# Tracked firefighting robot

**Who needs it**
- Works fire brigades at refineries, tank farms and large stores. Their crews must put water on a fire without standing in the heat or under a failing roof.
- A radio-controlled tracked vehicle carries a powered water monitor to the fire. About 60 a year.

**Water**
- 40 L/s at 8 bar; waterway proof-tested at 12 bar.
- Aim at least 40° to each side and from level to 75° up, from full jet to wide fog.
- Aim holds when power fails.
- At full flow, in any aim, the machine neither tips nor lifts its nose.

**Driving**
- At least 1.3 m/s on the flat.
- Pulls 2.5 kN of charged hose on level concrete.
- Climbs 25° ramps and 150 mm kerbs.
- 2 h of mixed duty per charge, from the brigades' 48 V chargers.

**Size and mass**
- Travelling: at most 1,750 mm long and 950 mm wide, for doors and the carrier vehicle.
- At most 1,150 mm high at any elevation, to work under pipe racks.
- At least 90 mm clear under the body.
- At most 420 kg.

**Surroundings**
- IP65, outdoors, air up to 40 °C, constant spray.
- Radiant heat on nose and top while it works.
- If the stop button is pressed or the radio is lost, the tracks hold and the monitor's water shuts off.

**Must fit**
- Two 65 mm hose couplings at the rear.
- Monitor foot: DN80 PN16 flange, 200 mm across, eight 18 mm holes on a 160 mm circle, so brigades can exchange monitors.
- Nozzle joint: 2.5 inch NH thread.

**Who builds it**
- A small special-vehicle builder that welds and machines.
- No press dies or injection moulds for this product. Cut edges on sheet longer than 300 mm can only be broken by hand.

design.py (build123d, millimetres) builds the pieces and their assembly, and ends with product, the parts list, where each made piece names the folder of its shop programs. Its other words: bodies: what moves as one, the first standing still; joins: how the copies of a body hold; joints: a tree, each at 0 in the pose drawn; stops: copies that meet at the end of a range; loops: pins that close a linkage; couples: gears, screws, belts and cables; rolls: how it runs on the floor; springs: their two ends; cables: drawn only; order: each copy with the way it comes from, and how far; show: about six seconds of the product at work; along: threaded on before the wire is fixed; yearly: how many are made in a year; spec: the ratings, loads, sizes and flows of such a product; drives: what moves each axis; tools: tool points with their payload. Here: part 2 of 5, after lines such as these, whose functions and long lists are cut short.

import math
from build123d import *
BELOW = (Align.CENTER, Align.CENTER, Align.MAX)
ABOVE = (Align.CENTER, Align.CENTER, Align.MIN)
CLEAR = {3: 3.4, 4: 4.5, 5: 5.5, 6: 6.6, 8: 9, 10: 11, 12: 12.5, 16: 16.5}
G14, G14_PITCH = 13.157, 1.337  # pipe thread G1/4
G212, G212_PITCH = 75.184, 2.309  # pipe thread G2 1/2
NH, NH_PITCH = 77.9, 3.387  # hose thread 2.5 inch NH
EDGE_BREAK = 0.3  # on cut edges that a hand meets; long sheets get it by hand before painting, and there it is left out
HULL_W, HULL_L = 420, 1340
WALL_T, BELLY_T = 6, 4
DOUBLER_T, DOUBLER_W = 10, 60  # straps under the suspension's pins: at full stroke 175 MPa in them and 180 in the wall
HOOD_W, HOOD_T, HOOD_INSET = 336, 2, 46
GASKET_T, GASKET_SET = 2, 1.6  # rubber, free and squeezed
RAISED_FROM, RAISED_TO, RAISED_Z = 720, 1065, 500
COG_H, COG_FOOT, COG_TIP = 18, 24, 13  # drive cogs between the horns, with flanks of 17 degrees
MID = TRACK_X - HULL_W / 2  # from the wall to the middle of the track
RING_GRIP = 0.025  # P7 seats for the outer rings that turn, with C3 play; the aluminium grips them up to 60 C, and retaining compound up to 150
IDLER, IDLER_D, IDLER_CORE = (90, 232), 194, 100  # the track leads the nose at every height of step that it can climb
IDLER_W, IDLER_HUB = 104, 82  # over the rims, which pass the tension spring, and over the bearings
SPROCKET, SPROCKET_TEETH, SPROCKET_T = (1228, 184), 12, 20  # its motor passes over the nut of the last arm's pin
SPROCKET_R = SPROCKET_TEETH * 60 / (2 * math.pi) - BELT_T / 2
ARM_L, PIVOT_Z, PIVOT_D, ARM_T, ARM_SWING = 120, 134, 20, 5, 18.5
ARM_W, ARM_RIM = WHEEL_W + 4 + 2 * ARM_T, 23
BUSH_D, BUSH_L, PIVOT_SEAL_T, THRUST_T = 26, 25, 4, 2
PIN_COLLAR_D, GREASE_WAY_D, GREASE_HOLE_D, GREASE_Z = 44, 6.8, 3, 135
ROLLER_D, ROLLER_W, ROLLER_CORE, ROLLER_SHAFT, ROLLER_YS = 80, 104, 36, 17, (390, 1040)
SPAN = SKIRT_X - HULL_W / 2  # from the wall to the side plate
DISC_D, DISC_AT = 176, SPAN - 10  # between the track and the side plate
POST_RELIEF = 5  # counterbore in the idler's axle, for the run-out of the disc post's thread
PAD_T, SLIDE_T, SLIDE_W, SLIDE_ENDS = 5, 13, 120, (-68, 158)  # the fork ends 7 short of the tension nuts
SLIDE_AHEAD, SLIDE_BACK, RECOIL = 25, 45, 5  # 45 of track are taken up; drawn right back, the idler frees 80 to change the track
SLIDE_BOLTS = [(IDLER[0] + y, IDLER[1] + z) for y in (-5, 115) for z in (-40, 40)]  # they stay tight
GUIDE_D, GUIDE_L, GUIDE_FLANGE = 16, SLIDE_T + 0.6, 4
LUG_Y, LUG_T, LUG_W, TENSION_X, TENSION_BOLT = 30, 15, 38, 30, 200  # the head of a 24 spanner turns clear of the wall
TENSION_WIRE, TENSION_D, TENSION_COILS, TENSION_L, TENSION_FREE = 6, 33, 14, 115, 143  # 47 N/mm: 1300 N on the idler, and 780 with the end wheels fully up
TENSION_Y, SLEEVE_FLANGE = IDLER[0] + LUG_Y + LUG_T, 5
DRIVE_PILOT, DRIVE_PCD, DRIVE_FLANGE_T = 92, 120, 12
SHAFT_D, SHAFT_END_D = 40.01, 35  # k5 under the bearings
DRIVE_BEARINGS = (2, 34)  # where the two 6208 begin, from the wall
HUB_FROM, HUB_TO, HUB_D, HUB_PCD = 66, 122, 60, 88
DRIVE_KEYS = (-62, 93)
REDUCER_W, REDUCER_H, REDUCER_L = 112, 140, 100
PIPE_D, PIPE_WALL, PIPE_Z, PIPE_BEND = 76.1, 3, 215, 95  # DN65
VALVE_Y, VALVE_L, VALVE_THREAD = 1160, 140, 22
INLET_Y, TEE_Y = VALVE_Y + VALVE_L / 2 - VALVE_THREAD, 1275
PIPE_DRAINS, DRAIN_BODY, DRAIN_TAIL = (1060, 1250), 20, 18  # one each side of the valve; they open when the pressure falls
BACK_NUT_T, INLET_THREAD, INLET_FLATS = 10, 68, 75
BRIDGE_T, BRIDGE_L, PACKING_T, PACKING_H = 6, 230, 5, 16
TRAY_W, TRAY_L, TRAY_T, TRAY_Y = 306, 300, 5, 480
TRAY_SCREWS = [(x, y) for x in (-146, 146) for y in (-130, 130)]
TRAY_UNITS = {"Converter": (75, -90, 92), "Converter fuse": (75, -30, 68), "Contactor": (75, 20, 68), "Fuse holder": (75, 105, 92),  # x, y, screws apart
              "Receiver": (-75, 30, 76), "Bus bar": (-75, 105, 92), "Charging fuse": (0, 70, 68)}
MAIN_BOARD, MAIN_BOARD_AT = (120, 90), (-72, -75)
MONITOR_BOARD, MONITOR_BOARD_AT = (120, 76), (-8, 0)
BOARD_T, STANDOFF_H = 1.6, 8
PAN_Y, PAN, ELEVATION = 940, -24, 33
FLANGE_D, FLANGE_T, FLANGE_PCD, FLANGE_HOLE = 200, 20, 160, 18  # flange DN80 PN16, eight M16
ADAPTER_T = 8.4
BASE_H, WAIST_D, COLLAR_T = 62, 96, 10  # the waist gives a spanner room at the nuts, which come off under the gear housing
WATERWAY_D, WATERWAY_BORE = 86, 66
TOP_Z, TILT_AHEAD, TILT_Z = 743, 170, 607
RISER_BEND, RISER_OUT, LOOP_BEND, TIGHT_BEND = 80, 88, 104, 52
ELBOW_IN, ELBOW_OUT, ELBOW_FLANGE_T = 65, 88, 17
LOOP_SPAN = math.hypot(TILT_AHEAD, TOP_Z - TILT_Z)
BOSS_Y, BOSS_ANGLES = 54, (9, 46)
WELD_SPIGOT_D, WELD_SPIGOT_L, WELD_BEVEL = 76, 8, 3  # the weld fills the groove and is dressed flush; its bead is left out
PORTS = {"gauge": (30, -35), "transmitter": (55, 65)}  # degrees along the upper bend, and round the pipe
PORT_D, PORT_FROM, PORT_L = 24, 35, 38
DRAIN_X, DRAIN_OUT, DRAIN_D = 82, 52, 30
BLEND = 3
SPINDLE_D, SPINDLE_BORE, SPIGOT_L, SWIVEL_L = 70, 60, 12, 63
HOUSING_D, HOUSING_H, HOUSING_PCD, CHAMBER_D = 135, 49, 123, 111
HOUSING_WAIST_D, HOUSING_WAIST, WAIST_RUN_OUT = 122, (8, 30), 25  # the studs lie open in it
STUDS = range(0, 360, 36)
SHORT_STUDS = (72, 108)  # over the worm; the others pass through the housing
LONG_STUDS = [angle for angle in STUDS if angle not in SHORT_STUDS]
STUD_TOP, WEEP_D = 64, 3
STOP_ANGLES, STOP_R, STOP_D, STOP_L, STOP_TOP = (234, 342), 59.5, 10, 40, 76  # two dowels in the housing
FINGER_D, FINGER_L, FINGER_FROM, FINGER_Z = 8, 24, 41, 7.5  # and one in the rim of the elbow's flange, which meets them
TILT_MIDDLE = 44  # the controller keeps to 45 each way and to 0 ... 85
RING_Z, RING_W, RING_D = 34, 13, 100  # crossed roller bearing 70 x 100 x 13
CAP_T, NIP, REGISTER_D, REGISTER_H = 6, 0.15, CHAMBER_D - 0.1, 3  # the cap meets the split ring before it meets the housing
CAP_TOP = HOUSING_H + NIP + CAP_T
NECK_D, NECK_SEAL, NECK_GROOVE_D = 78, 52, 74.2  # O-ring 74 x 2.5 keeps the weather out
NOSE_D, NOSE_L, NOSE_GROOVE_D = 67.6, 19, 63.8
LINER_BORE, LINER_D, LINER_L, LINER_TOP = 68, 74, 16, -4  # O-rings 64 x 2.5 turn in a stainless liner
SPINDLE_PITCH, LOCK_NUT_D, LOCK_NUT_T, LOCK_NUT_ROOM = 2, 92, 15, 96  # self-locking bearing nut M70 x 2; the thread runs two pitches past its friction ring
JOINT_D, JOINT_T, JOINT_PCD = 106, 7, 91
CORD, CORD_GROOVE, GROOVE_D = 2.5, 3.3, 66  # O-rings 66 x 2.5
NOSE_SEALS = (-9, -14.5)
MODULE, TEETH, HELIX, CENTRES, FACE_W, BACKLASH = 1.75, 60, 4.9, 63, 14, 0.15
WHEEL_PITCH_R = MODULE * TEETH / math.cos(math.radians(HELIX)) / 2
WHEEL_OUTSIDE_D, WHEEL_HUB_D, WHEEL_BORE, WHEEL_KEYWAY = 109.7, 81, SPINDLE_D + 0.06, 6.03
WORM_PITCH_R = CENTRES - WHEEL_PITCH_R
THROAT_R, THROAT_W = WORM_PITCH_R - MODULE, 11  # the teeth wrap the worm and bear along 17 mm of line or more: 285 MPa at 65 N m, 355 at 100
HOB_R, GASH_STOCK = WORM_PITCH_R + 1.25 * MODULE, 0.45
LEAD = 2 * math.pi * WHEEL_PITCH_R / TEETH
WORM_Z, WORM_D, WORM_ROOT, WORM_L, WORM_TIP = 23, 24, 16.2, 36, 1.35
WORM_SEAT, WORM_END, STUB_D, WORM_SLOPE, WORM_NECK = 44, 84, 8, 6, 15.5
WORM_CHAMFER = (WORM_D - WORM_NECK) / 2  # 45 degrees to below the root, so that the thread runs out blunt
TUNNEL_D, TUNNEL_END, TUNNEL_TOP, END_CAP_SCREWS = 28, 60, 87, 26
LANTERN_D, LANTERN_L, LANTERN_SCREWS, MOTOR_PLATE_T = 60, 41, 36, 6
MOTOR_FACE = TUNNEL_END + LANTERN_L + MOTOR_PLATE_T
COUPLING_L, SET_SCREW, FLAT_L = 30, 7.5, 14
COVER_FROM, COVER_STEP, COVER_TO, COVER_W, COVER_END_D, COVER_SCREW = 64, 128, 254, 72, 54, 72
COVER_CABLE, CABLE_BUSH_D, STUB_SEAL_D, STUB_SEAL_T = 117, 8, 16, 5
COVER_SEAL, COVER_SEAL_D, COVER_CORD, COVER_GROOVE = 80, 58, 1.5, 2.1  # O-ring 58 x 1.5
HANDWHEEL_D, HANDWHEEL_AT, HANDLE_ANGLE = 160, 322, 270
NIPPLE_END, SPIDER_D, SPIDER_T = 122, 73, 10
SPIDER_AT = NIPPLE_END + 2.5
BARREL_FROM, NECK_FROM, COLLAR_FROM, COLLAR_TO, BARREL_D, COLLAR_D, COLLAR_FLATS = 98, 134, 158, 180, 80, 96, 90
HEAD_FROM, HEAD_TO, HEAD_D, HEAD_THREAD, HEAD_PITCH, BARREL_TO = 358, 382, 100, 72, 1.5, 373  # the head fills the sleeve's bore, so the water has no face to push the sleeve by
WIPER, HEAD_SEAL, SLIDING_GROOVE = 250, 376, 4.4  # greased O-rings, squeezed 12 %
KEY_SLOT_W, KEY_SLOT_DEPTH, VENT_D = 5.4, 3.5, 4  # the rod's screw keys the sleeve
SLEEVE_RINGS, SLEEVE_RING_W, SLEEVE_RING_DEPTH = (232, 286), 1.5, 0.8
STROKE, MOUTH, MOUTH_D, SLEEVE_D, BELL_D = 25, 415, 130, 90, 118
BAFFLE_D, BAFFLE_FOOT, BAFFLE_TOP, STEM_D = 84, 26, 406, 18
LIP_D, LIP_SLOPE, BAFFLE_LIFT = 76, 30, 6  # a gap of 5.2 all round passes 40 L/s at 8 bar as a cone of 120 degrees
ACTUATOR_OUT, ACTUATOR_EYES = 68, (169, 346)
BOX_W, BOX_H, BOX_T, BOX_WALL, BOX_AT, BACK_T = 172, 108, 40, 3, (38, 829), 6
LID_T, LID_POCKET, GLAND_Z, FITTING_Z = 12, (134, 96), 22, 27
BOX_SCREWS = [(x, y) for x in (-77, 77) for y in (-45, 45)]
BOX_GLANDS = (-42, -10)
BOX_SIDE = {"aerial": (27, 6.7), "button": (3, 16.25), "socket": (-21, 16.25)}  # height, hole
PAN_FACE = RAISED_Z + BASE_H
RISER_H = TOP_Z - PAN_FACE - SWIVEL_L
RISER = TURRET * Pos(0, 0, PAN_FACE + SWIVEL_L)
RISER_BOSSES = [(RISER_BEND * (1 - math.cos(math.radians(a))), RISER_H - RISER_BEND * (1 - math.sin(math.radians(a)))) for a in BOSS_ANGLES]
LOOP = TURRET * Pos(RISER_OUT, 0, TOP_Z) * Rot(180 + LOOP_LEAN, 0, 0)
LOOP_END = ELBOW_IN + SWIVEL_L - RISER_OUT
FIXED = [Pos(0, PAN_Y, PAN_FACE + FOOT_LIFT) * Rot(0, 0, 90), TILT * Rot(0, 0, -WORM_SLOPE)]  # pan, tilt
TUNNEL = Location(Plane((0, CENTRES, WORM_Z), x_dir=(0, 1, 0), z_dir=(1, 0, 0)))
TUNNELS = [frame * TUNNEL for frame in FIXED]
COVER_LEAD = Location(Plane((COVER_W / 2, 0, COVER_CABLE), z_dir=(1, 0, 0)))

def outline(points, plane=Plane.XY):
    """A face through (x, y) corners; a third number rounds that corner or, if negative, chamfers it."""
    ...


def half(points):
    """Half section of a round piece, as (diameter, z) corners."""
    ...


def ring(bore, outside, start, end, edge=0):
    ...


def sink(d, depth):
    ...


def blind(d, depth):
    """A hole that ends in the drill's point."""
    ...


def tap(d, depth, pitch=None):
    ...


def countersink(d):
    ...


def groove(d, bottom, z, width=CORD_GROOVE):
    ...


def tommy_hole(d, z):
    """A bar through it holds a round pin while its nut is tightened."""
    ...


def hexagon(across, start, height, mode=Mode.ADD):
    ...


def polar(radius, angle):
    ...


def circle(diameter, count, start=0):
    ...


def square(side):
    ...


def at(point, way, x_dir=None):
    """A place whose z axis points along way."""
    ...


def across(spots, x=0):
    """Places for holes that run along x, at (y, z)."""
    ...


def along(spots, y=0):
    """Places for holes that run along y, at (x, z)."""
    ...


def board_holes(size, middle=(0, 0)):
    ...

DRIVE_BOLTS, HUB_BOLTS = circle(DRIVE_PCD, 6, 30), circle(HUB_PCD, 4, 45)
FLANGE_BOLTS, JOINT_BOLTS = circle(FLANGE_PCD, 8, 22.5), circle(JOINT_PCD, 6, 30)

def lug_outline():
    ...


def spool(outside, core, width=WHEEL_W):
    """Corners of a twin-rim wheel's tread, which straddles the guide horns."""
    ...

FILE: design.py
def make_pivot_pin():  # from the wall to the side plate, for an arm or for a damper's head
    collar, journal = MID - ARM_W / 2 - THRUST_T - 0.2, PIVOT_D - 0.08
    with BuildPart() as pin:
        revolve(half([(0, -26), (16, -26, -1.5), (16, DOUBLER_T), (PIN_COLLAR_D, DOUBLER_T), (PIN_COLLAR_D, collar), (journal, collar), (journal, SPAN, -0.8), (0, SPAN)]), Axis.Z)
        with Locations((0, 0, SPAN)):
            tap(8, 16)
            blind(GREASE_WAY_D, SPAN - GREASE_Z + GREASE_HOLE_D)  # with the side plate's screw out, a gun greases the arm through it
        with along([(0, GREASE_Z)]):
            sink(GREASE_HOLE_D, PIVOT_D)
        tommy_hole(8, (DOUBLER_T + collar) / 2)
    return pin.part


def make_pivot_spacer():
    with BuildPart() as spacer:
        revolve(ring(PIVOT_D + 0.2, 28, MID + ARM_W / 2 + THRUST_T + 0.2, SPAN, 0.4), Axis.Z)
    return spacer.part


def make_return_roller():
    end, seat, bore = ROLLER_W / 2, ROLLER_W / 2 - 10, 35 - RING_GRIP
    with BuildPart() as roller:
        revolve(half([(bore, -end, -0.8), *spool(ROLLER_D, ROLLER_CORE, ROLLER_W), (bore, end, -0.8), (bore, seat), (28, seat), (28, -seat), (bore, -seat)]), Axis.Z)  # two 6003
    return roller.part


def make_roller_shaft():
    collar = MID - ROLLER_W / 2 - 0.1
    with BuildPart() as shaft:
        revolve(half([(0, -21), (12, -21, -1.3), (12, 0), (27, 0), (27, collar - 6), (22, collar - 2), (22, collar), (ROLLER_SHAFT, collar), (ROLLER_SHAFT, SPAN, -0.8), (0, SPAN)]), Axis.Z)
        with Locations((0, 0, SPAN)):
            tap(8, 16)
        tommy_hole(6, collar / 2)
    return shaft.part


def make_roller_spacer():
    with BuildPart() as spacer:
        revolve(ring(ROLLER_SHAFT + 0.2, 22, MID + ROLLER_W / 2 + 0.1, SPAN, 0.4), Axis.Z)
    return spacer.part


def make_idler():
    end, hub = IDLER_W / 2, IDLER_HUB / 2
    seat, rim, bore = hub - 15, IDLER_D - 24, 52 - RING_GRIP
    with BuildPart() as idler:
        revolve(half([(bore, -hub, -0.8), (rim - 20, -hub), (rim, -end), *spool(IDLER_D, IDLER_CORE, IDLER_W), (rim, end), (rim - 20, hub), (bore, hub, -0.8), (bore, seat), (46, seat), (46, -seat), (bore, -seat)]), Axis.Z)  # two 6205
    return idler.part


def make_idler_axle():
    face, seat, end = PAD_T + SLIDE_T, MID - IDLER_HUB / 2, MID + IDLER_HUB / 2 - 0.5
    with BuildPart() as axle:
        revolve(half([(0, PAD_T + 2), (32, PAD_T + 2, -1), (32, face), (44, face), (44, seat - 8), (31, seat - 1), (31, seat), (25, seat), (25, end, -0.8), (0, end)]), Axis.Z)
        with Locations((0, 0, end)):
            tap(12, 22)
            sink(CLEAR[12], POST_RELIEF)
    return axle.part


def make_idler_sleeve():  # between the inner rings
    reach = IDLER_HUB / 2 - 15
    with BuildPart() as sleeve:
        revolve(ring(25.2, 32, -reach, reach, 0.4), Axis.Z)
    return sleeve.part


def make_disc_post():  # clamps the idler's bearings and carries the disc
    start = MID + IDLER_HUB / 2
    with BuildPart() as post:
        revolve(half([(0, start - 19), (12, start - 19, -1.3), (12, start), (31, start), (31, DISC_AT, -0.5), (0, DISC_AT)]), Axis.Z)
        with Locations((0, 0, DISC_AT)):
            tap(10, 18)
        with Locations((0, 0, start + 24)):
            with Locations(Rot(0, 90, 0)):
                Hole(8 / 2)  # for a tommy bar
    return post.part


def make_idler_slide():  # a fork round the tension spring, faced on both sides and greased
    (front, rear), side, gap = SLIDE_ENDS, SLIDE_W / 2, LUG_W / 2
    with BuildPart() as slide:
        with BuildSketch(Plane.YZ):
            add(outline([(front, -side, 14), (rear, -side, 8), (rear, -gap, 8), (LUG_Y, -gap), (LUG_Y, gap), (rear, gap, 8), (rear, side, 8), (front, side, 14)]))
            with Locations(*[(y - IDLER[0] + (SLIDE_AHEAD - SLIDE_BACK) / 2, z - IDLER[1]) for y, z in SLIDE_BOLTS]):
                SlotCenterToCenter(SLIDE_AHEAD + SLIDE_BACK, GUIDE_D + 0.5, mode=Mode.SUBTRACT)
            Circle(32.4 / 2, mode=Mode.SUBTRACT)
        extrude(amount=SLIDE_T)
    return slide.part


def make_slide_lug():  # the tension spring pushes on it
    with BuildPart() as lug:
        extrude(lug_outline(), LUG_T, dir=(0, 1, 0))
    return lug.part


def make_slide_bush():  # its bolt clamps it to the wall, and the slide runs under its flange
    top = GUIDE_L + GUIDE_FLANGE
    with BuildPart() as bush:
        revolve(half([(10.5, 0), (GUIDE_D, 0, -0.5), (GUIDE_D, GUIDE_L), (28, GUIDE_L), (28, top, -0.5), (10.5, top)]), Axis.Z)
    return bush.part


def make_tension_sleeve():  # guides the spring; the nut is set so that its nose stands RECOIL off the lug, and it stops the idler there
    top = TENSION_L + SLEEVE_FLANGE
    with BuildPart() as sleeve:
        revolve(half([(CLEAR[16], RECOIL), (20.4, RECOIL, -0.5), (20.4, TENSION_L), (TENSION_D, TENSION_L), (TENSION_D, top, -0.5), (CLEAR[16], top)]), Axis.Z)
    return sleeve.part


# ---- Track drives
def make_bearing_housing():
    seat = DRIVE_BEARINGS[1] + 18
    with BuildPart() as housing:
        revolve(half([(80, -WALL_T, -1), (DRIVE_PILOT, -WALL_T, -0.5), (DRIVE_PILOT, 0), (144, 0), (144, DRIVE_FLANGE_T, -1), (98, DRIVE_FLANGE_T), (98, seat + 10, -3), (62, seat + 10, -1),
                      (62, seat + 2), (70, seat + 2), (70, seat), (80, seat)]), Axis.Z)  # two 6208 and a 40 x 62 x 7 seal
        revolve(ring(79, 83.5, DRIVE_BEARINGS[0] - 2.65, DRIVE_BEARINGS[0]), Axis.Z, mode=Mode.SUBTRACT)  # DIN 472 groove
        with Locations(*DRIVE_BOLTS):
            Hole(CLEAR[10] / 2)
    return housing.part


def make_bearing_spacer():  # between the outer rings
    with BuildPart() as spacer:
        revolve(ring(71, 79.8, DRIVE_BEARINGS[0] + 18, DRIVE_BEARINGS[1], 0.4), Axis.Z)
    return spacer.part


def make_drive_shaft():
    start, first, second = -WALL_T - REDUCER_W + 6, DRIVE_BEARINGS[0] + 18, DRIVE_BEARINGS[1]
    end, small = HUB_TO - 0.5, SHAFT_END_D - 0.05
    with BuildPart() as shaft:
        revolve(half([(0, start), (small, start, -1), (small, -WALL_T + 1), (SHAFT_D, -WALL_T + 1, -1), (SHAFT_D, first), (48, first), (48, second), (SHAFT_D, second),
                      (SHAFT_D, HUB_FROM - 2), (SHAFT_D - 0.8, HUB_FROM), (small, HUB_FROM), (small, end, -1), (0, end)]), Axis.Z)
        with Locations((0, 0, end)):
            tap(12, 24)
        with BuildSketch(Plane.YZ.offset(SHAFT_END_D / 2 - 5)):
            with Locations(*[(0, z) for z in DRIVE_KEYS]):
                SlotOverall(50, 10, rotation=90)  # DIN 6885, 10 x 8
        extrude(amount=6, mode=Mode.SUBTRACT)
    return shaft.part


def make_sprocket_hub():
    face = MID - SPROCKET_T / 2
    with BuildPart() as hub:
        revolve(half([(SHAFT_END_D, HUB_FROM, -0.4), (HUB_D, HUB_FROM, -1), (HUB_D, face - 14), (110, face - 14, -1), (110, face), (HUB_D, face), (HUB_D, HUB_TO, -1), (SHAFT_END_D, HUB_TO, -0.8)]), Axis.Z)
        Box(SHAFT_END_D / 2 + 3.3, 10, HUB_TO, align=(Align.MIN, Align.CENTER, Align.MIN), mode=Mode.SUBTRACT)
        with Locations(*HUB_BOLTS):
            Hole(10 / 2)
    return hub.part


def make_sprocket():
    root, gap = SPROCKET_R - COG_H - 1.5, COG_FOOT / 2 + 2.5
    with BuildPart() as sprocket:
        with BuildSketch() as face:
            Circle(SPROCKET_R)
            with PolarLocations(0, SPROCKET_TEETH):
                add(outline([(SPROCKET_R + 2, gap), (root, gap - 1.5, 7), (root, 1.5 - gap, 7), (SPROCKET_R + 2, -gap)]), mode=Mode.SUBTRACT)
            fillet([v for v in face.vertices() if Vector(v).length > SPROCKET_R - 0.01], 3)
        extrude(amount=SPROCKET_T / 2, both=True)
        Hole(HUB_D / 2 + 0.15)
        with Locations(*HUB_BOLTS):
            Hole(CLEAR[10] / 2)
        with Locations(*circle(134, 6, 15)):
            Hole(24 / 2)
    return sprocket.part


def make_end_washer():
    with BuildPart() as washer:
        Cylinder(50 / 2, 6, align=ABOVE)
        Hole(13 / 2)
    return washer.part


# ---- Pipework
def make_riser_flange():
    bore = PIPE_D - 2 * PIPE_WALL - 2
    with BuildPart() as plate:
        revolve(half([(SPINDLE_D, 0, -1), (FLANGE_D, 0, -1), (FLANGE_D, -FLANGE_T, -1), (PIPE_D + 10, -FLANGE_T), (PIPE_D, -FLANGE_T - 12), (PIPE_D, -2 * FLANGE_T), (bore, -2 * FLANGE_T),
                      (bore, -SPIGOT_L - 2), (SPINDLE_D, -SPIGOT_L - 2)]), Axis.Z)
        with Locations(*FLANGE_BOLTS):
            Hole(16 / 2)
    return plate.part


RISER_FLANGE_Z = RAISED_Z - HOOD_T - BRIDGE_T
RISER_PIPE_L = RISER_FLANGE_Z - 2 * FLANGE_T - PIPE_Z - PIPE_BEND
WELD_NIPPLE_L = VALVE_Y - VALVE_L / 2 + VALVE_THREAD - PAN_Y - PIPE_BEND
BREECHING_Y = HULL_L + GASKET_SET + BACK_NUT_T + 3
INLET_L = BREECHING_Y + 26 - INLET_Y


def make_riser_pipe():
    with BuildPart() as pipe:
        revolve(ring(PIPE_D - 2 * PIPE_WALL, PIPE_D, 0, RISER_PIPE_L), Axis.Z)
    return pipe.part


def make_weld_nipple():
    with BuildPart() as nipple:
        revolve(half([(65, 0), (PIPE_D, 0, -1), (PIPE_D, WELD_NIPPLE_L - 32), (G212, WELD_NIPPLE_L - 31), (G212, WELD_NIPPLE_L, -1.6), (65, WELD_NIPPLE_L)]), Axis.Z)
        with across([(0, PIPE_DRAINS[0] - PAN_Y - PIPE_BEND)], -PIPE_D / 2 + 14):
            sink(G14, 14)
    return nipple.part


def make_inlet_pipe():  # a back nut each side clamps it to the stern, wherever the pipework's length puts it
    plain = INLET_L - INLET_THREAD - 6
    with BuildPart() as pipe:
        revolve(half([(62, 0), (G212, 0, -1.6), (G212, 32), (78, 34), (78, plain - 2), (G212, plain), (G212, INLET_L, -1.6), (62, INLET_L)]), Axis.Z)
        with Locations(at((39, 0, TEE_Y - INLET_Y), (1, 0, 0)), at((-39, 0, PIPE_DRAINS[1] - INLET_Y), (-1, 0, 0))):
            sink(G14, 14)  # the feed of the sprinklers, ahead of the valve, and the drain
        with Locations(*[at((0, y * INLET_FLATS / 2, TEE_Y - INLET_Y), (0, y, 0), (1, 0, 0)) for y in (-1, 1)]):
            Box(40, 24, 4, align=ABOVE, mode=Mode.SUBTRACT)  # spanner flats
    return pipe.part


def make_inlet_gasket():
    with BuildPart() as gasket:
        revolve(ring(76, 90, 0, GASKET_T), Axis.Z)
    return gasket.part


def make_tray():
    with BuildPart() as tray:
        with BuildSketch():
            RectangleRounded(TRAY_W, TRAY_L, 8)
        extrude(amount=-TRAY_T)
        for d, spots in [(CLEAR[4], TRAY_SCREWS), (4, [(x + k * apart / 2, y) for x, y, apart in TRAY_UNITS.values() for k in (-1, 1)]), (3, board_holes(MAIN_BOARD, MAIN_BOARD_AT))]:
            with Locations(*spots):
                Hole(d / 2)
    return tray.part


def board(size):
    with BuildPart() as laminate:
        Box(*size, BOARD_T, align=ABOVE)
        with Locations(*board_holes(size)):
            Hole(3.2 / 2)
    return laminate.part


def make_main_board():
    return board(MAIN_BOARD)


def make_monitor_board():
    return board(MONITOR_BOARD)


# ---- Monitor
def make_foot_adapter():  # stays on the deck when the monitor is exchanged; any plain flange seals on its top
    low, spigot = -HOOD_T - BRIDGE_T - SPIGOT_L, SPINDLE_D - 0.1
    with BuildPart() as adapter:
        revolve(half([(SPINDLE_BORE, low), (spigot, low, -1), (spigot, 0), (FLANGE_D, 0, -1), (FLANGE_D, ADAPTER_T, -1), (SPINDLE_BORE, ADAPTER_T)]), Axis.Z)
        groove(spigot, GROOVE_D, low + SPIGOT_L / 2)
        with Locations(*FLANGE_BOLTS):
            Hole(FLANGE_HOLE / 2)
    return adapter.part


def make_foot_gasket():
    with BuildPart() as gasket:
        revolve(ring(89, FLANGE_D, 0, GASKET_T), Axis.Z)
        with Locations(*FLANGE_BOLTS):
            Hole(FLANGE_HOLE / 2)
    return gasket.part


def make_monitor_base():
    under, top, seat = BASE_H - COLLAR_T, BASE_H + REGISTER_H, BASE_H + LINER_TOP - LINER_L
    with BuildPart() as base:
        revolve(half([(SPINDLE_BORE, 0), (FLANGE_D, 0, -1), (FLANGE_D, FLANGE_T, -2), (WAIST_D, FLANGE_T), (WAIST_D, under), (HOUSING_D - 1, under), (HOUSING_D - 1, BASE_H),
                      (REGISTER_D, BASE_H), (REGISTER_D, top, -0.5), (LOCK_NUT_ROOM, top), (LOCK_NUT_ROOM, BASE_H), (LINER_D, BASE_H, -0.5), (LINER_D, seat), (SPINDLE_BORE, seat)]), Axis.Z)
        with Locations(*FLANGE_BOLTS):
            Hole(FLANGE_HOLE / 2)
        with Locations(*[(*polar(HOUSING_PCD / 2, a + 90), BASE_H) for a in LONG_STUDS]):
            sink(6, COLLAR_T)
    return base.part


def make_liner():  # pressed in with retaining compound
    with BuildPart() as liner:
        revolve(half([(LINER_BORE, -LINER_L), (LINER_D + 0.06, -LINER_L, -0.5), (LINER_D + 0.06, 0), (LINER_BORE, 0, -1)]), Axis.Z)
    return liner.part


def housing_plan():
    with BuildSketch() as plan:
        Circle(HOUSING_D / 2)
        add(outline([(-TUNNEL_END, 0), (TUNNEL_END, 0), (TUNNEL_END, TUNNEL_TOP, -2), (-TUNNEL_END, TUNNEL_TOP, -2)]))
        fillet([v for v in plan.vertices() if abs(abs(v.X) - TUNNEL_END) < 0.01 and v.Y < CENTRES], 12)
    return plan.sketch


def make_gear_housing():
    with BuildPart() as housing:
        extrude(housing_plan(), HOUSING_H)
        revolve(half([(0, 0), (CHAMBER_D + 1, 0), (CHAMBER_D, 0.5), (CHAMBER_D, RING_Z - 3), (RING_D - 8, RING_Z - 3), (RING_D - 8, RING_Z), (RING_D, RING_Z), (RING_D, HOUSING_H - 0.5), (RING_D + 1, HOUSING_H), (0, HOUSING_H)]), Axis.Z, mode=Mode.SUBTRACT)
        with BuildSketch(Plane.XY.offset(HOUSING_WAIST[0])):
            SlotArc(Edge.make_three_point_arc(*[polar(HOUSING_WAIST_D / 2 + WAIST_RUN_OUT, a) for a in (180, 270, 360)]), 2 * WAIST_RUN_OUT)
        extrude(amount=HOUSING_WAIST[1] - HOUSING_WAIST[0], mode=Mode.SUBTRACT)
        with Locations(*[polar(HOUSING_PCD / 2, a) for a in LONG_STUDS]):
            Hole(CLEAR[6] / 2)
        with Locations(*[(*polar(HOUSING_PCD / 2, a), HOUSING_H) for a in SHORT_STUDS]):
            sink(6, HOUSING_H - WORM_Z)
        with Locations(*[(*polar(STOP_R, a), HOUSING_H) for a in STOP_ANGLES]):
            blind(STOP_D, HOUSING_H - STOP_TOP + STOP_L + 1)
        with along([(0, REGISTER_H + WEEP_D / 2)]):
            sink(WEEP_D, HOUSING_D / 2)  # seepage leaves here
        with Locations(TUNNEL):
            Hole(TUNNEL_D / 2)
        with Locations(*[TUNNEL * Pos(*spot, TUNNEL_END) for spot in square(LANTERN_SCREWS)], *[TUNNEL * Rot(180, 0, 0) * Pos(*spot, TUNNEL_END) for spot in square(END_CAP_SCREWS)]):
            tap(4, 11)
        with Locations(at((0, TUNNEL_TOP, WORM_Z), (0, 1, 0))):
            sink(6, TUNNEL_TOP - CENTRES)  # grease nipple
    return housing.part


def make_bearing_cap():
    low, under, lip, bore = RING_Z + RING_W, HOUSING_H + NIP, RING_D - 0.05, NECK_D + 0.4
    with BuildPart() as cap:
        revolve(half([(88, low), (lip, low, -0.5), (lip, under), (HOUSING_D, under), (HOUSING_D, CAP_TOP, -1), (bore, CAP_TOP, -0.8), (bore, low + 1), (88, low + 1)]), Axis.Z)
        with Locations(*[polar(HOUSING_PCD / 2, a) for a in STUDS]):
            Hole(CLEAR[6] / 2)
        with Locations(*[polar(STOP_R, a) for a in STOP_ANGLES]):
            Hole(STOP_D / 2 + 0.1)
    return cap.part


KEY_Z = WORM_Z + 1.5
LOCK_NUT_Z = WORM_Z - FACE_W / 2 - LOCK_NUT_T
THREAD_Z = LOCK_NUT_Z - 2 * SPINDLE_PITCH


def make_spindle():
    slim, under, end = SPINDLE_D - 0.1, SWIVEL_L - JOINT_T, SWIVEL_L + SPIGOT_L
    with BuildPart() as spindle:
        revolve(half([(SPINDLE_BORE, -NOSE_L), (NOSE_D, -NOSE_L, -1), (NOSE_D, LINER_TOP), (SPINDLE_D, THREAD_Z), (SPINDLE_D, RING_Z + RING_W), (NECK_D, RING_Z + RING_W), (NECK_D, under), (JOINT_D, under),
                      (JOINT_D, SWIVEL_L), (slim, SWIVEL_L), (slim, end, -1), (SPINDLE_BORE, end)]), Axis.Z)  # M70 x 2 under the lock nut
        for z in NOSE_SEALS:
            groove(NOSE_D, NOSE_GROOVE_D, z)
        groove(NECK_D, NECK_GROOVE_D, NECK_SEAL)
        groove(SPINDLE_D, GROOVE_D, SWIVEL_L + SPIGOT_L / 2)
        with BuildSketch(Plane.YZ.offset(SPINDLE_D / 2 - 3)):
            with Locations((0, KEY_Z)):
                SlotOverall(14, 6, rotation=90)
        extrude(amount=4, mode=Mode.SUBTRACT)
        with Locations(*[at((*spot, under), (0, 0, -1)) for spot in JOINT_BOLTS]):
            sink(CLEAR[5], JOINT_T)
            countersink(5)
    return spindle.part


def worm_wheel_blank():
    low, high = WORM_Z - FACE_W / 2, WORM_Z + FACE_W / 2
    with BuildPart() as blank:
        revolve(half([(WHEEL_BORE, low), (WHEEL_OUTSIDE_D, low), (WHEEL_OUTSIDE_D, high), (WHEEL_HUB_D, high), (WHEEL_HUB_D, RING_Z), (WHEEL_BORE, RING_Z)]), Axis.Z)
        with Locations((0, 0, WORM_Z)):
            Torus(CENTRES, THROAT_R, mode=Mode.SUBTRACT)
    return blank.part


def tooth_gap(z):
    """The gap that a hob of the worm's form rolls out, so far off the wheel's middle plane."""
    flank, screw = math.tan(math.radians(20)), LEAD / (2 * math.pi)

    def cut_by(y, side):
        radius = math.hypot(y, z)
        x = screw * math.atan2(z, y) + side * (LEAD / 4 + BACKLASH / 2 - (radius - WORM_PITCH_R) * flank)
        touch = (y - WORM_PITCH_R) / (screw * z / radius ** 2 + side * flank * y / radius)
        return Vector(polar(math.hypot(touch, CENTRES - y), math.degrees(math.atan2(touch, CENTRES - y) - (touch - x) / WHEEL_PITCH_R)))

    a, b = ([cut_by(WORM_PITCH_R + k * MODULE, side) for k in (2, 1, 0, -1, -1.5)] for side in (-1, 1))
    return Pos(0, 0, WORM_Z + z) * Face(Wire([Edge.make_spline(a), Edge.make_line(a[-1], b[-1]), Edge.make_spline(b[::-1]), Edge.make_line(b[0], a[0])]))


def make_worm_wheel():  # 60 teeth, right hand; they are gashed straight through, and the hob is then sunk into the throat
    sections = [tooth_gap(k * THROAT_W / 6) for k in range(-3, 4)]
    edge = (FACE_W - THROAT_W) / 2 + 0.5
    twist = math.degrees(edge * math.tan(math.radians(HELIX)) / WHEEL_PITCH_R)
    with BuildPart() as root:
        with Locations((0, 0, WORM_Z)):
            Cylinder(CENTRES - HOB_R + GASH_STOCK, 2 * FACE_W)
            Torus(CENTRES, HOB_R, mode=Mode.SUBTRACT)
    with BuildPart() as gap:
        loft(sections)
        for side, last in ((-1, sections[0]), (1, sections[-1])):
            loft([last, Pos(0, 0, side * edge) * Rot(0, 0, side * twist) * last])
        add(Rot(0, 0, 180) * root.part, mode=Mode.SUBTRACT)
    with BuildPart() as wheel:
        add(worm_wheel_blank())
        with PolarLocations(0, TEETH):
            add(gap.part, mode=Mode.SUBTRACT)
        Box(SPINDLE_D / 2 + 3.3, WHEEL_KEYWAY, RING_Z, align=(Align.MIN, Align.CENTER, Align.MIN), mode=Mode.SUBTRACT)
    return wheel.part


def flats(d, *spans):
    """A flat 1 deep on the +x side of a shaft, for a set screw."""
    for start, end in spans:
        with Locations((d / 2 - 1, 0, start)):
            Box(d, d, end - start, align=(Align.MIN, Align.CENTER, Align.MIN), mode=Mode.SUBTRACT)


def worm_blank():
    side = [(WORM_D, WORM_L / 2 - WORM_CHAMFER), (WORM_NECK, WORM_L / 2), (WORM_NECK, WORM_SEAT), (12.01, WORM_SEAT), (12.01, WORM_SEAT + 10, -0.5),
            (STUB_D - 0.02, WORM_SEAT + 10), (STUB_D - 0.02, WORM_END, -0.5), (0, WORM_END)]
    with BuildPart() as blank:
        revolve(half([(p[0], -p[1], *p[2:]) for p in side[::-1]] + side), Axis.Z)
    return blank.part


def make_worm():  # one start, right hand
    depth = (WORM_D - WORM_ROOT) / 2 + 0.3
    wide = WORM_TIP / 2 + depth * math.tan(math.radians(20))
    with BuildPart() as turn:
        sweep(half([(WORM_ROOT, -WORM_TIP / 2), (WORM_ROOT + 2 * depth, -wide), (WORM_ROOT + 2 * depth, wide), (WORM_ROOT, WORM_TIP / 2)]), Edge.make_helix(LEAD, LEAD, WORM_ROOT / 2), is_frenet=True)
    with BuildPart() as worm:
        add(worm_blank())
        for k in range(-4, 4):
            add(Pos(0, 0, k * LEAD) * turn.part, mode=Mode.SUBTRACT)
        flats(STUB_D, (-WORM_END, FLAT_L - WORM_END), (WORM_END - FLAT_L, WORM_END))
    return worm.part


def make_lantern():  # joins the motor to the gear housing
    low, top = WORM_SEAT + 8, TUNNEL_END + LANTERN_L
    with BuildPart() as lantern:
        revolve(half([(24, low), (TUNNEL_D - 0.05, low, -0.4), (TUNNEL_D - 0.05, TUNNEL_END), (LANTERN_D, TUNNEL_END, -2), (LANTERN_D, top), (43, top, -0.4), (43, top - 2), (24, top - 2)]), Axis.Z)
        groove(LANTERN_D, COVER_SEAL_D, COVER_SEAL, COVER_GROOVE)
        with Locations(*[(*spot, top) for spot in square(LANTERN_SCREWS)]):
            Hole(CLEAR[4] / 2)
        with across([(0, WORM_END + 0.5 + SET_SCREW)]):
            Hole(8 / 2)  # lets a key reach the coupling
        with Locations(*[at((0, y * LANTERN_D / 2, COVER_SCREW), (0, y, 0)) for y in (-1, 1)]):
            tap(4, 9)
    return lantern.part


def make_motor_plate():
    low = MOTOR_FACE - MOTOR_PLATE_T
    with BuildPart() as plate:
        revolve(half([(19, low - 1.8), (42.95, low - 1.8, -0.3), (42.95, low), (LANTERN_D, low), (LANTERN_D, MOTOR_FACE, -0.5), (25.1, MOTOR_FACE, -0.4), (25.1, MOTOR_FACE - 3), (19, MOTOR_FACE - 3)]), Axis.Z)
        with Locations(*[(*spot, MOTOR_FACE) for spot in square(LANTERN_SCREWS)]):
            Hole(CLEAR[4] / 2)
        with Locations(*[at((*spot, low - 1.8), (0, 0, -1)) for spot in circle(32, 4)]):
            sink(CLEAR[4], 2 * MOTOR_PLATE_T)
            countersink(4)
    return plate.part


def make_end_cap():
    low, top = WORM_SEAT + 8, TUNNEL_END + 5
    with BuildPart() as cap:
        revolve(half([(24, low), (TUNNEL_D - 0.05, low, -0.4), (TUNNEL_D - 0.05, TUNNEL_END), (46, TUNNEL_END), (46, top, -0.8), (STUB_SEAL_D, top), (STUB_SEAL_D, top - STUB_SEAL_T),
                      (8.5, top - STUB_SEAL_T), (8.5, low + 4), (24, low + 4)]), Axis.Z)
        with Locations(*[(*spot, TUNNEL_END) for spot in square(END_CAP_SCREWS)]):
            Hole(CLEAR[4] / 2)
    return cap.part


def make_coupling():
    with BuildPart() as coupling:
        revolve(ring(STUB_D, 18, -COUPLING_L / 2, COUPLING_L / 2, 0.4), Axis.Z)
        with across([(0, -SET_SCREW), (0, SET_SCREW)], 9):
            sink(4, 9)
    return coupling.part


def cover_blank():
    bore, corners, floor = COVER_END_D - 6, COVER_W + 7, COVER_TO - 5
    with BuildPart() as blank:
        revolve(half([(LANTERN_D + 0.2, COVER_FROM, -0.8), (corners, COVER_FROM, -1), (corners, COVER_STEP), (COVER_END_D + 3, COVER_STEP + 30), (COVER_END_D, COVER_TO, 5), (36, COVER_TO), (36, COVER_TO - 1.5),
                      (0, COVER_TO - 1.5), (0, floor), (bore, floor), (bore, COVER_STEP + 26), (LANTERN_D + 0.2, COVER_STEP)]), Axis.Z)
    return blank.part


def cover_flats():
    return outline(circle(COVER_W / math.cos(math.pi / 8), 8, 22.5))


def make_motor_cover():
    with BuildPart() as cover:
        add(cover_blank())
        extrude(cover_flats(), COVER_TO, dir=(0, 0, 1), mode=Mode.INTERSECT)
        with along([(0, COVER_SCREW)]):
            Hole(CLEAR[4] / 2)
        with Locations(COVER_LEAD):
            sink(12, 12)  # M12 x 1.5, for the gland
        with Locations((0, 0, COVER_TO)):
            sink(4, 6)  # the port for the leak test
    return cover.part


def make_handwheel_shaft():
    end = HANDWHEEL_AT + 20
    with BuildPart() as shaft:
        revolve(half([(0, WORM_END + 1), (STUB_D - 0.02, WORM_END + 1, -0.5), (STUB_D - 0.02, WORM_END + 17), (11.95, WORM_END + 17), (11.95, end, -0.5), (0, end)]), Axis.Z)
        flats(STUB_D, (WORM_END + 1, WORM_END + 1 + FLAT_L))
        flats(12, (HANDWHEEL_AT + 2, end))
    return shaft.part


STEADY_T = 10
STEADY_BORE = (RISER.inverse() * TUNNELS[1] * Pos(0, 0, -(BOSS_Y + STEADY_T / 2 + TILT_AHEAD + CENTRES * math.sin(math.radians(WORM_SLOPE))) / math.cos(math.radians(WORM_SLOPE))))


def make_steady():  # carries the handwheel's shaft behind the riser
    (x, z), (x2, z2), eye = *RISER_BOSSES, STEADY_BORE.position
    with BuildPart() as steady:
        extrude(outline([(x - 18, z - 14, 10), (eye.X + 17, eye.Z - 17, 15), (eye.X + 17, eye.Z + 15, 15), (x2 - 8, z2 + 20, 10)], Plane.XZ.offset(-BOSS_Y)), STEADY_T, dir=(0, 1, 0))
        with along(RISER_BOSSES):
            Hole(CLEAR[8] / 2)  # it finds its place on the shaft, and is then tightened
        with Locations(STEADY_BORE):
            Hole(16 / 2)
    return steady.part


# The three cast bends lie in their parting plane; the cores run through them at WATERWAY_BORE
def riser_line(start=0, end=0):
    low, high = RISER_H - RISER_BEND, RISER_H
    with BuildLine(Plane.XZ) as line:
        FilletPolyline((0, -start), (0, high), (RISER_OUT + end, high), radius=high - low)
    return line.wire()


def outlet_line(start=0, end=0):
    with BuildLine(Plane.XZ) as line:
        FilletPolyline((0, -start), (0, ELBOW_IN), (ELBOW_OUT + end, ELBOW_IN), radius=TIGHT_BEND)
    return line.wire()

def loop_line(start=0, end=0):
    with BuildLine() as line:
        if start:
            Line((-start, 0), (0, 0))
        upper = JernArc((0, 0), (1, 0), LOOP_BEND, 90)
        leg = Line(upper @ 1, (LOOP_BEND, LOOP_SPAN - TIGHT_BEND))
        lower = JernArc(leg @ 1, (0, 1), TIGHT_BEND, 90)
        Line(lower @ 1, (LOOP_END - end, LOOP_SPAN))
    return line.wire()


def pipe(line, d, mode=Mode.ADD):
    sweep(Face(Wire.make_circle(d / 2, Plane(line @ 0, z_dir=line % 0))), line, mode=mode)


def cast_flange(place, d):
    """A flange behind the face at place; its back is a cone, which gives the draft."""
    add(place * Solid.revolve(half([(0, -ELBOW_FLANGE_T - 10), (d, -ELBOW_FLANGE_T + 2, 3), (d, 0), (0, 0)]), 360, Axis.Z))


def finger(middle):
    """Where the stop finger stands in an elbow's flange, if the spindle lies at that angle in its housing halfway between the stops."""
    return Rot(0, 0, sum(STOP_ANGLES) / 2 - middle) * at((FINGER_FROM, 0, FINGER_Z), (1, 0, 0))


FINGERS = [finger(-90), finger(TILT_MIDDLE + WORM_SLOPE)]  # pan, tilt


def finger_hole(place):
    with Locations(place * Pos(0, 0, FINGER_L)):
        blind(FINGER_D, FINGER_L + 1)


def blend(casting):
    """Rounds the inside corners where the last flange or boss meets the pipe."""
    fillet(casting.edges(Select.LAST).filter_by(GeomType.BSPLINE), BLEND)


def socket(place, screws, d):
    add(place * Solid.revolve(half([(0, 0), (SPINDLE_D + 2, 0), (SPINDLE_D, -1), (SPINDLE_D, -SPIGOT_L - 1), (0, -SPIGOT_L - 1)]), 360, Axis.Z), mode=Mode.SUBTRACT)
    with Locations(*[place * Pos(*spot) for spot in screws]):
        tap(d, 10.5)


INLET_FACE = at((0, 0, 0), (0, 0, -1), (1, 0, 0))
OUTLET_FACE = at((ELBOW_OUT, 0, ELBOW_IN), (1, 0, 0), (0, 0, 1))
LOOP_FACE = LOOP.inverse() * FIXED[1]
RISER_END, LOOP_START = at((RISER_OUT, 0, RISER_H), (1, 0, 0)), at((0, 0, 0), (-1, 0, 0))
DRAIN = at((DRAIN_X, LOOP_SPAN + DRAIN_OUT, 0), (0, 1, 0))


def port(name):
    bend, roll = PORTS[name]
    return Pos(0, LOOP_BEND) * Rot(0, 0, bend) * Pos(0, -LOOP_BEND) * Rot(90 - roll, 0, 0)


def weld_end(place, spigot):
    """Turns the pipe down to a spigot beyond the face at place, and bevels it for the weld."""
    root, beyond = WATERWAY_D - 2 * WELD_BEVEL, WATERWAY_D + 2 * WELD_BEVEL
    add(place * Solid.revolve(half([(spigot, 0), (root, 0), (beyond, -2 * WELD_BEVEL), (beyond, WELD_SPIGOT_L), (spigot, WELD_SPIGOT_L)]), 360, Axis.Z), mode=Mode.SUBTRACT)


def riser_casting():
    with BuildPart() as casting:
        pipe(riser_line(0, WELD_SPIGOT_L), WATERWAY_D)
        cast_flange(INLET_FACE, JOINT_D)
        blend(casting)
        with Locations(*[at((x, 0, z), (0, y, 0)) for x, z in RISER_BOSSES for y in (-1, 1)]):
            Cone(15, 11, BOSS_Y, align=ABOVE)
        blend(casting)
    return casting.part


def make_riser_elbow():
    with BuildPart() as elbow:
        add(riser_casting())
        pipe(riser_line(1, WELD_SPIGOT_L + 1), WATERWAY_BORE, Mode.SUBTRACT)
        socket(INLET_FACE, JOINT_BOLTS, 5)
        finger_hole(FINGERS[0])
        weld_end(RISER_END, WELD_SPIGOT_D - 0.1)
        with Locations(*[at((x, y * BOSS_Y, z), (0, y, 0)) for x, z in RISER_BOSSES for y in (-1, 1)]):
            tap(6, 12)
    return elbow.part


def loop_casting():
    with BuildPart() as casting:
        pipe(loop_line(), WATERWAY_D)
        with Locations(DRAIN):
            Cone(DRAIN_D / 2 + 4, DRAIN_D / 2, 30, align=BELOW)
        blend(casting)
        cast_flange(LOOP_FACE, HOUSING_D)
        blend(casting)
    return casting.part


def make_loop():  # seam and flange are cut parallel, and the riser's spigot locates it for the weld
    with BuildPart() as loop:
        add(loop_casting())
        with Locations(LOOP_FACE):
            Cylinder(REGISTER_D / 2, REGISTER_H, align=ABOVE)
        pipe(loop_line(1, REGISTER_H + 1), WATERWAY_BORE, Mode.SUBTRACT)
        with Locations(LOOP_FACE):
            Cylinder(LOCK_NUT_ROOM / 2, REGISTER_H, align=ABOVE, mode=Mode.SUBTRACT)
            sink(LINER_D, LINER_L - LINER_TOP)
            Cone(LINER_D / 2, LINER_D / 2 + 0.5, 0.5, align=BELOW, mode=Mode.SUBTRACT)
        with Locations(*[LOOP_FACE * Pos(*polar(HOUSING_PCD / 2, a)) for a in LONG_STUDS]):
            tap(6, ELBOW_FLANGE_T + 2)
        weld_end(LOOP_START, WELD_SPIGOT_D)
        with Locations(LOOP_START):
            sink(WELD_SPIGOT_D, WELD_SPIGOT_L + 0.5)
        with Locations(*[port(name) * Pos(0, 0, WATERWAY_D / 2 + 2) for name in PORTS]):
            sink(PORT_D, 22)
        with Locations(DRAIN):
            sink(G14, 40)
    return loop.part


def outlet_casting():
    with BuildPart() as casting:
        pipe(outlet_line(), WATERWAY_D)
        for face in (INLET_FACE, OUTLET_FACE):
            cast_flange(face, JOINT_D)
            blend(casting)
    return casting.part


def make_outlet_elbow():
    with BuildPart() as elbow:
        add(outlet_casting())
        pipe(outlet_line(1, 1), WATERWAY_BORE, Mode.SUBTRACT)
        for face in (INLET_FACE, OUTLET_FACE):
            socket(face, JOINT_BOLTS, 5)
        finger_hole(FINGERS[1])
    return elbow.part


def make_port():
    top = PORT_FROM + PORT_L
    with BuildPart() as boss:
        revolve(half([(6, PORT_FROM), (PORT_D - 0.3, PORT_FROM, -0.5), (PORT_D - 0.3, top, -0.5), (6, top)]), Axis.Z)
        with Locations((0, 0, top)):
            tap(G14, 14, G14_PITCH)
    return boss.part


# ---- Nozzle
def make_outlet_nipple():
    low, face, spigot = ELBOW_OUT - SPIGOT_L, ELBOW_OUT + JOINT_T, SPINDLE_D - 0.1
    with BuildPart() as nipple:
        revolve(half([(SPINDLE_BORE, low), (spigot, low, -1), (spigot, ELBOW_OUT), (JOINT_D, ELBOW_OUT), (JOINT_D, face), (NH, face), (NH, NIPPLE_END, -2.4), (SPINDLE_BORE, NIPPLE_END)]), Axis.Z)
        groove(spigot, GROOVE_D, low + SPIGOT_L / 2)
        groove(NH, 73, face + 3, 6)  # thread relief
        with Locations(*[(*spot, face) for spot in JOINT_BOLTS]):
            sink(CLEAR[5], JOINT_T)
            countersink(5)
    return nipple.part


def lip(d):
    """Height of the head's conical lip at that diameter."""
    return HEAD_TO - (LIP_D - d) / 2 * math.tan(math.radians(LIP_SLOPE))


BAFFLE_FROM = round(lip(BAFFLE_FOOT) + BAFFLE_LIFT, 1)
STEM_TOP = BAFFLE_FROM + 6


def key_slot():
    return Plane.YZ.offset(BARREL_D / 2 - KEY_SLOT_DEPTH) * Pos(0, ACTUATOR_EYES[1] - STROKE / 2) * SlotCenterToCenter(STROKE + 2, KEY_SLOT_W, rotation=90, mode=Mode.PRIVATE)


def make_barrel():
    seat, slim, slot = SPIDER_AT + SPIDER_T, BARREL_D - 0.1, key_slot()
    with BuildPart() as barrel:
        revolve(half([(NH, BARREL_FROM), (88, BARREL_FROM, -1), (88, NECK_FROM, -EDGE_BREAK), (82, NECK_FROM), (82, COLLAR_FROM), (COLLAR_D, COLLAR_FROM, -1.5), (COLLAR_D, COLLAR_TO, -1.5), (slim, COLLAR_TO), (slim, HEAD_FROM, -0.8),
                      (HEAD_THREAD, HEAD_FROM), (HEAD_THREAD, BARREL_TO - 0.2, -1), (62, BARREL_TO - 0.2), (62, seat), (SPIDER_D, seat), (SPIDER_D, SPIDER_AT), (NH, SPIDER_AT)]), Axis.Z)
        revolve(ring(NH - 1, NH + 1, SPIDER_AT - 6, SPIDER_AT), Axis.Z, mode=Mode.SUBTRACT)  # thread relief, and room for the gasket
        groove(HEAD_THREAD, HEAD_THREAD - 2.5, HEAD_FROM + 1.5, 3)  # thread relief
        groove(BARREL_D, BARREL_D - SLIDING_GROOVE, WIPER)
        extrude(slot, KEY_SLOT_DEPTH, dir=(1, 0, 0), mode=Mode.SUBTRACT)
        with Locations(*[at((0, y * COLLAR_FLATS / 2, (COLLAR_FROM + COLLAR_TO) / 2), (0, y, 0), (1, 0, 0)) for y in (-1, 1)]):
            Box(COLLAR_D, COLLAR_TO - COLLAR_FROM, 4, align=ABOVE, mode=Mode.SUBTRACT)  # spanner flats
        with Locations(at((COLLAR_D / 2 - 1, 0, ACTUATOR_EYES[0]), (1, 0, 0))):
            Cylinder(7, 2, align=ABOVE, mode=Mode.SUBTRACT)
            tap(5, 11.5)
    return barrel.part


def make_barrel_head():  # screwed on with sealant, after the sleeve
    slim = HEAD_D - 0.1
    with BuildPart() as head:
        revolve(half([(HEAD_THREAD, HEAD_FROM), (slim, HEAD_FROM, -0.8), (slim, HEAD_TO, -0.5), (LIP_D, HEAD_TO), (62, lip(62), 6), (62, BARREL_TO), (HEAD_THREAD, BARREL_TO)]), Axis.Z)
        revolve(ring(HEAD_THREAD - 1, HEAD_THREAD + 1, BARREL_TO - 3.15, BARREL_TO), Axis.Z, mode=Mode.SUBTRACT)  # thread relief
        groove(HEAD_D, HEAD_D - SLIDING_GROOVE, HEAD_SEAL)
        with Locations(*[(*spot, HEAD_TO) for spot in circle(86, 2)]):
            blind(4, 4)  # for a pin spanner
    return head.part


def make_sleeve():  # forward, its bore turns the cone of water into a jet; drawn back, the cone passes over its mouth
    start, floor = COLLAR_TO + STROKE, HEAD_FROM - 0.5
    with BuildPart() as sleeve:
        revolve(half([(BARREL_D, start, -1), (SLEEVE_D, start, -1), (SLEEVE_D, 292), (BELL_D, 338), (BELL_D, 368), (MOUTH_D, 372), (MOUTH_D, MOUTH, 5), (HEAD_D + 6, MOUTH), (HEAD_D, MOUTH - 3),
                      (HEAD_D, floor), (BARREL_D, floor, -0.5)]), Axis.Z)
        for z in SLEEVE_RINGS:
            groove(SLEEVE_D, SLEEVE_D - 2 * SLEEVE_RING_DEPTH, z, SLEEVE_RING_W)
            chamfer(sleeve.edges(Select.LAST).filter_by(GeomType.CIRCLE).group_by(SortBy.RADIUS)[-1], EDGE_BREAK)
        with along([(0, floor + VENT_D / 2 + 1)], BELL_D / 2):
            sink(VENT_D, BELL_D / 2)  # on the underside: vents and drains the room behind the head
        with Locations(at((BELL_D / 2 - 1, 0, ACTUATOR_EYES[1]), (1, 0, 0))):
            Cylinder(7, 2, align=ABOVE, mode=Mode.SUBTRACT)
            sink(5, BELL_D / 2)
    return sleeve.part


def spider_windows():
    with BuildSketch() as windows:
        Circle(62 / 2)
        Circle(11, mode=Mode.SUBTRACT)
        with PolarLocations(20, 3):
            Rectangle(30, 7, mode=Mode.SUBTRACT)
        fillet(windows.vertices(), 4)
    return windows.sketch


def make_spider():  # shrunk into the warm barrel
    with BuildPart() as spider:
        revolve(ring(0, SPIDER_D + 0.09, 0, SPIDER_T, 0.5), Axis.Z)
        extrude(spider_windows(), SPIDER_T, dir=(0, 0, 1), mode=Mode.SUBTRACT)
        Hole(CLEAR[12] / 2)
    return spider.part


def make_nozzle_gasket():
    with BuildPart() as gasket:
        revolve(ring(62, 77.5, 0, 3), Axis.Z)
    return gasket.part


def make_stem():
    low = SPIDER_AT + SPIDER_T
    with BuildPart() as stem:
        revolve(half([(0, SPIDER_AT - 17), (12, SPIDER_AT - 17, -1.3), (12, low), (STEM_D, low), (STEM_D, STEM_TOP), (0, STEM_TOP)]), Axis.Z)
        with Locations((0, 0, STEM_TOP)):
            tap(10, 22)
    return stem.part


def make_baffle():  # after the flow test, shims on the stem's end set its gap
    with BuildPart() as baffle:
        revolve(half([(STEM_D + 0.1, BAFFLE_FROM), (BAFFLE_FOOT, BAFFLE_FROM), (BAFFLE_D, lip(BAFFLE_D) + BAFFLE_LIFT), (BAFFLE_D, BAFFLE_TOP, -1), (10.5, BAFFLE_TOP), (10.5, STEM_TOP), (STEM_D + 0.1, STEM_TOP)]), Axis.Z)
    return baffle.part


def actuator_post(height):
    with BuildPart() as post:
        revolve(ring(5.5, 12, 0, height), Axis.Z)
    return post.part


POSTS = (ACTUATOR_OUT - 4 - (COLLAR_D / 2 - 1), ACTUATOR_OUT - 4 - (BELL_D / 2 - 1))


def make_long_post():
    return actuator_post(POSTS[0])


def make_short_post():
    return actuator_post(POSTS[1])


# ---- Control box; z = 0 is the front of its back plate
BACK_BOLTS = [(x - BOX_AT[0], PAN_FACE + SWIVEL_L + z - BOX_AT[1]) for x, z in RISER_BOSSES]


def make_box_back():
    (x, y), (x2, _), w, h = *BACK_BOLTS, BOX_W / 2, BOX_H / 2
    with BuildPart() as back:
        extrude(outline([(-w, h, 8), (-w, -h, 8), (x - 18, -h, 6), (x - 18, y - 14, 10), (x2 + 18, y - 14, 10), (x2 + 18, -h, 6), (w, -h, 8), (w, h, 8)]), BACK_T, dir=(0, 0, -1))
        for d, spots in [(CLEAR[6], BACK_BOLTS), (4.5, BOX_SCREWS), (3, board_holes(MONITOR_BOARD, MONITOR_BOARD_AT))]:
            with Locations(*spots):
                Hole(d / 2)
    return back.part


def box_room():
    """Inside the walls, and round the four posts of the screws."""
    (w, h), (x, y) = (BOX_W / 2 - BOX_WALL, BOX_H / 2 - BOX_WALL), [v - 5 for v in BOX_SCREWS[-1]]
    corner = [(w, y, 6), (x, y, 4), (x, h, 6)]
    return outline([(a * p[0], b * p[1], p[2]) for a, b in ((1, 1), (-1, 1), (-1, -1), (1, -1)) for p in corner[::a * b]])


def box_rim():
    with BuildSketch() as rim:
        RectangleRounded(BOX_W, BOX_H, 8)
        add(box_room(), mode=Mode.SUBTRACT)
        with Locations(*BOX_SCREWS):
            Circle(CLEAR[4] / 2, mode=Mode.SUBTRACT)
    return rim.sketch


def make_box_gasket():
    with BuildPart() as gasket:
        extrude(box_rim(), GASKET_T)
    return gasket.part


def make_control_box():
    with BuildPart() as box:
        extrude(box_rim(), BOX_T)
        with Locations(*[at((x, -BOX_H / 2, GLAND_Z), (0, -1, 0)) for x in BOX_GLANDS]):
            sink(20.5, BOX_WALL)
        for y, d in BOX_SIDE.values():
            with across([(y, FITTING_Z)], BOX_W / 2):
                sink(d, BOX_WALL)
    return box.part


def make_box_lid():  # the screws reach it from behind, through the box
    with BuildPart() as lid:
        with BuildSketch():
            RectangleRounded(BOX_W, BOX_H, 8)
        extrude(amount=LID_T)
        fillet(lid.edges().group_by(Axis.Z)[-1], 4)
        with BuildSketch():
            RectangleRounded(*LID_POCKET, 12)
        extrude(amount=LID_T - BOX_WALL, mode=Mode.SUBTRACT)
        with Locations(*[at((*spot, 0), (0, 0, -1)) for spot in BOX_SCREWS]):
            tap(4, 7.5)
    return lid.part


# ---- Standard parts
SCREW_HEADS = {3: (5.5, 2.5), 4: (7, 3), 5: (8.5, 4), 6: (10, 5), 8: (13, 6), 10: (16, 8), 12: (18, 10)}  # ISO 4762: head, key
BUTTON_HEADS = {4: (7.6, 2.5), 8: (14, 5), 10: (17.5, 6)}  # ISO 7380: head, key
NUTS = {4: (7, 3.2), 5: (8, 4.7), 6: (10, 5.2), 8: (13, 6.8), 10: (16, 8.4), 12: (18, 10.8), 16: (24, 14.8)}  # across flats, height


def shank(d, length):
    return [(0, -length), (d, -length, -min(0.12 * d, 0.6))]


def make_cap_screw(d, length):
    head, key = SCREW_HEADS[d]
    with BuildPart() as screw:
        revolve(half([*shank(d, length), (d, 0), (head, 0), (head, d, -0.09 * d), (0, d)]), Axis.Z)
        hexagon(key, 0.45 * d, d, Mode.SUBTRACT)
    return screw.part


def make_button_screw(d, length):
    head, key = BUTTON_HEADS[d]
    with BuildPart() as screw:
        revolve(half([*shank(d, length), (d, 0), (head, 0), (head, 0.16 * d, 0.15 * d), (0.8 * d, 0.55 * d), (0, 0.55 * d)]), Axis.Z)
        hexagon(key, 0.22 * d, d, Mode.SUBTRACT)
    return screw.part
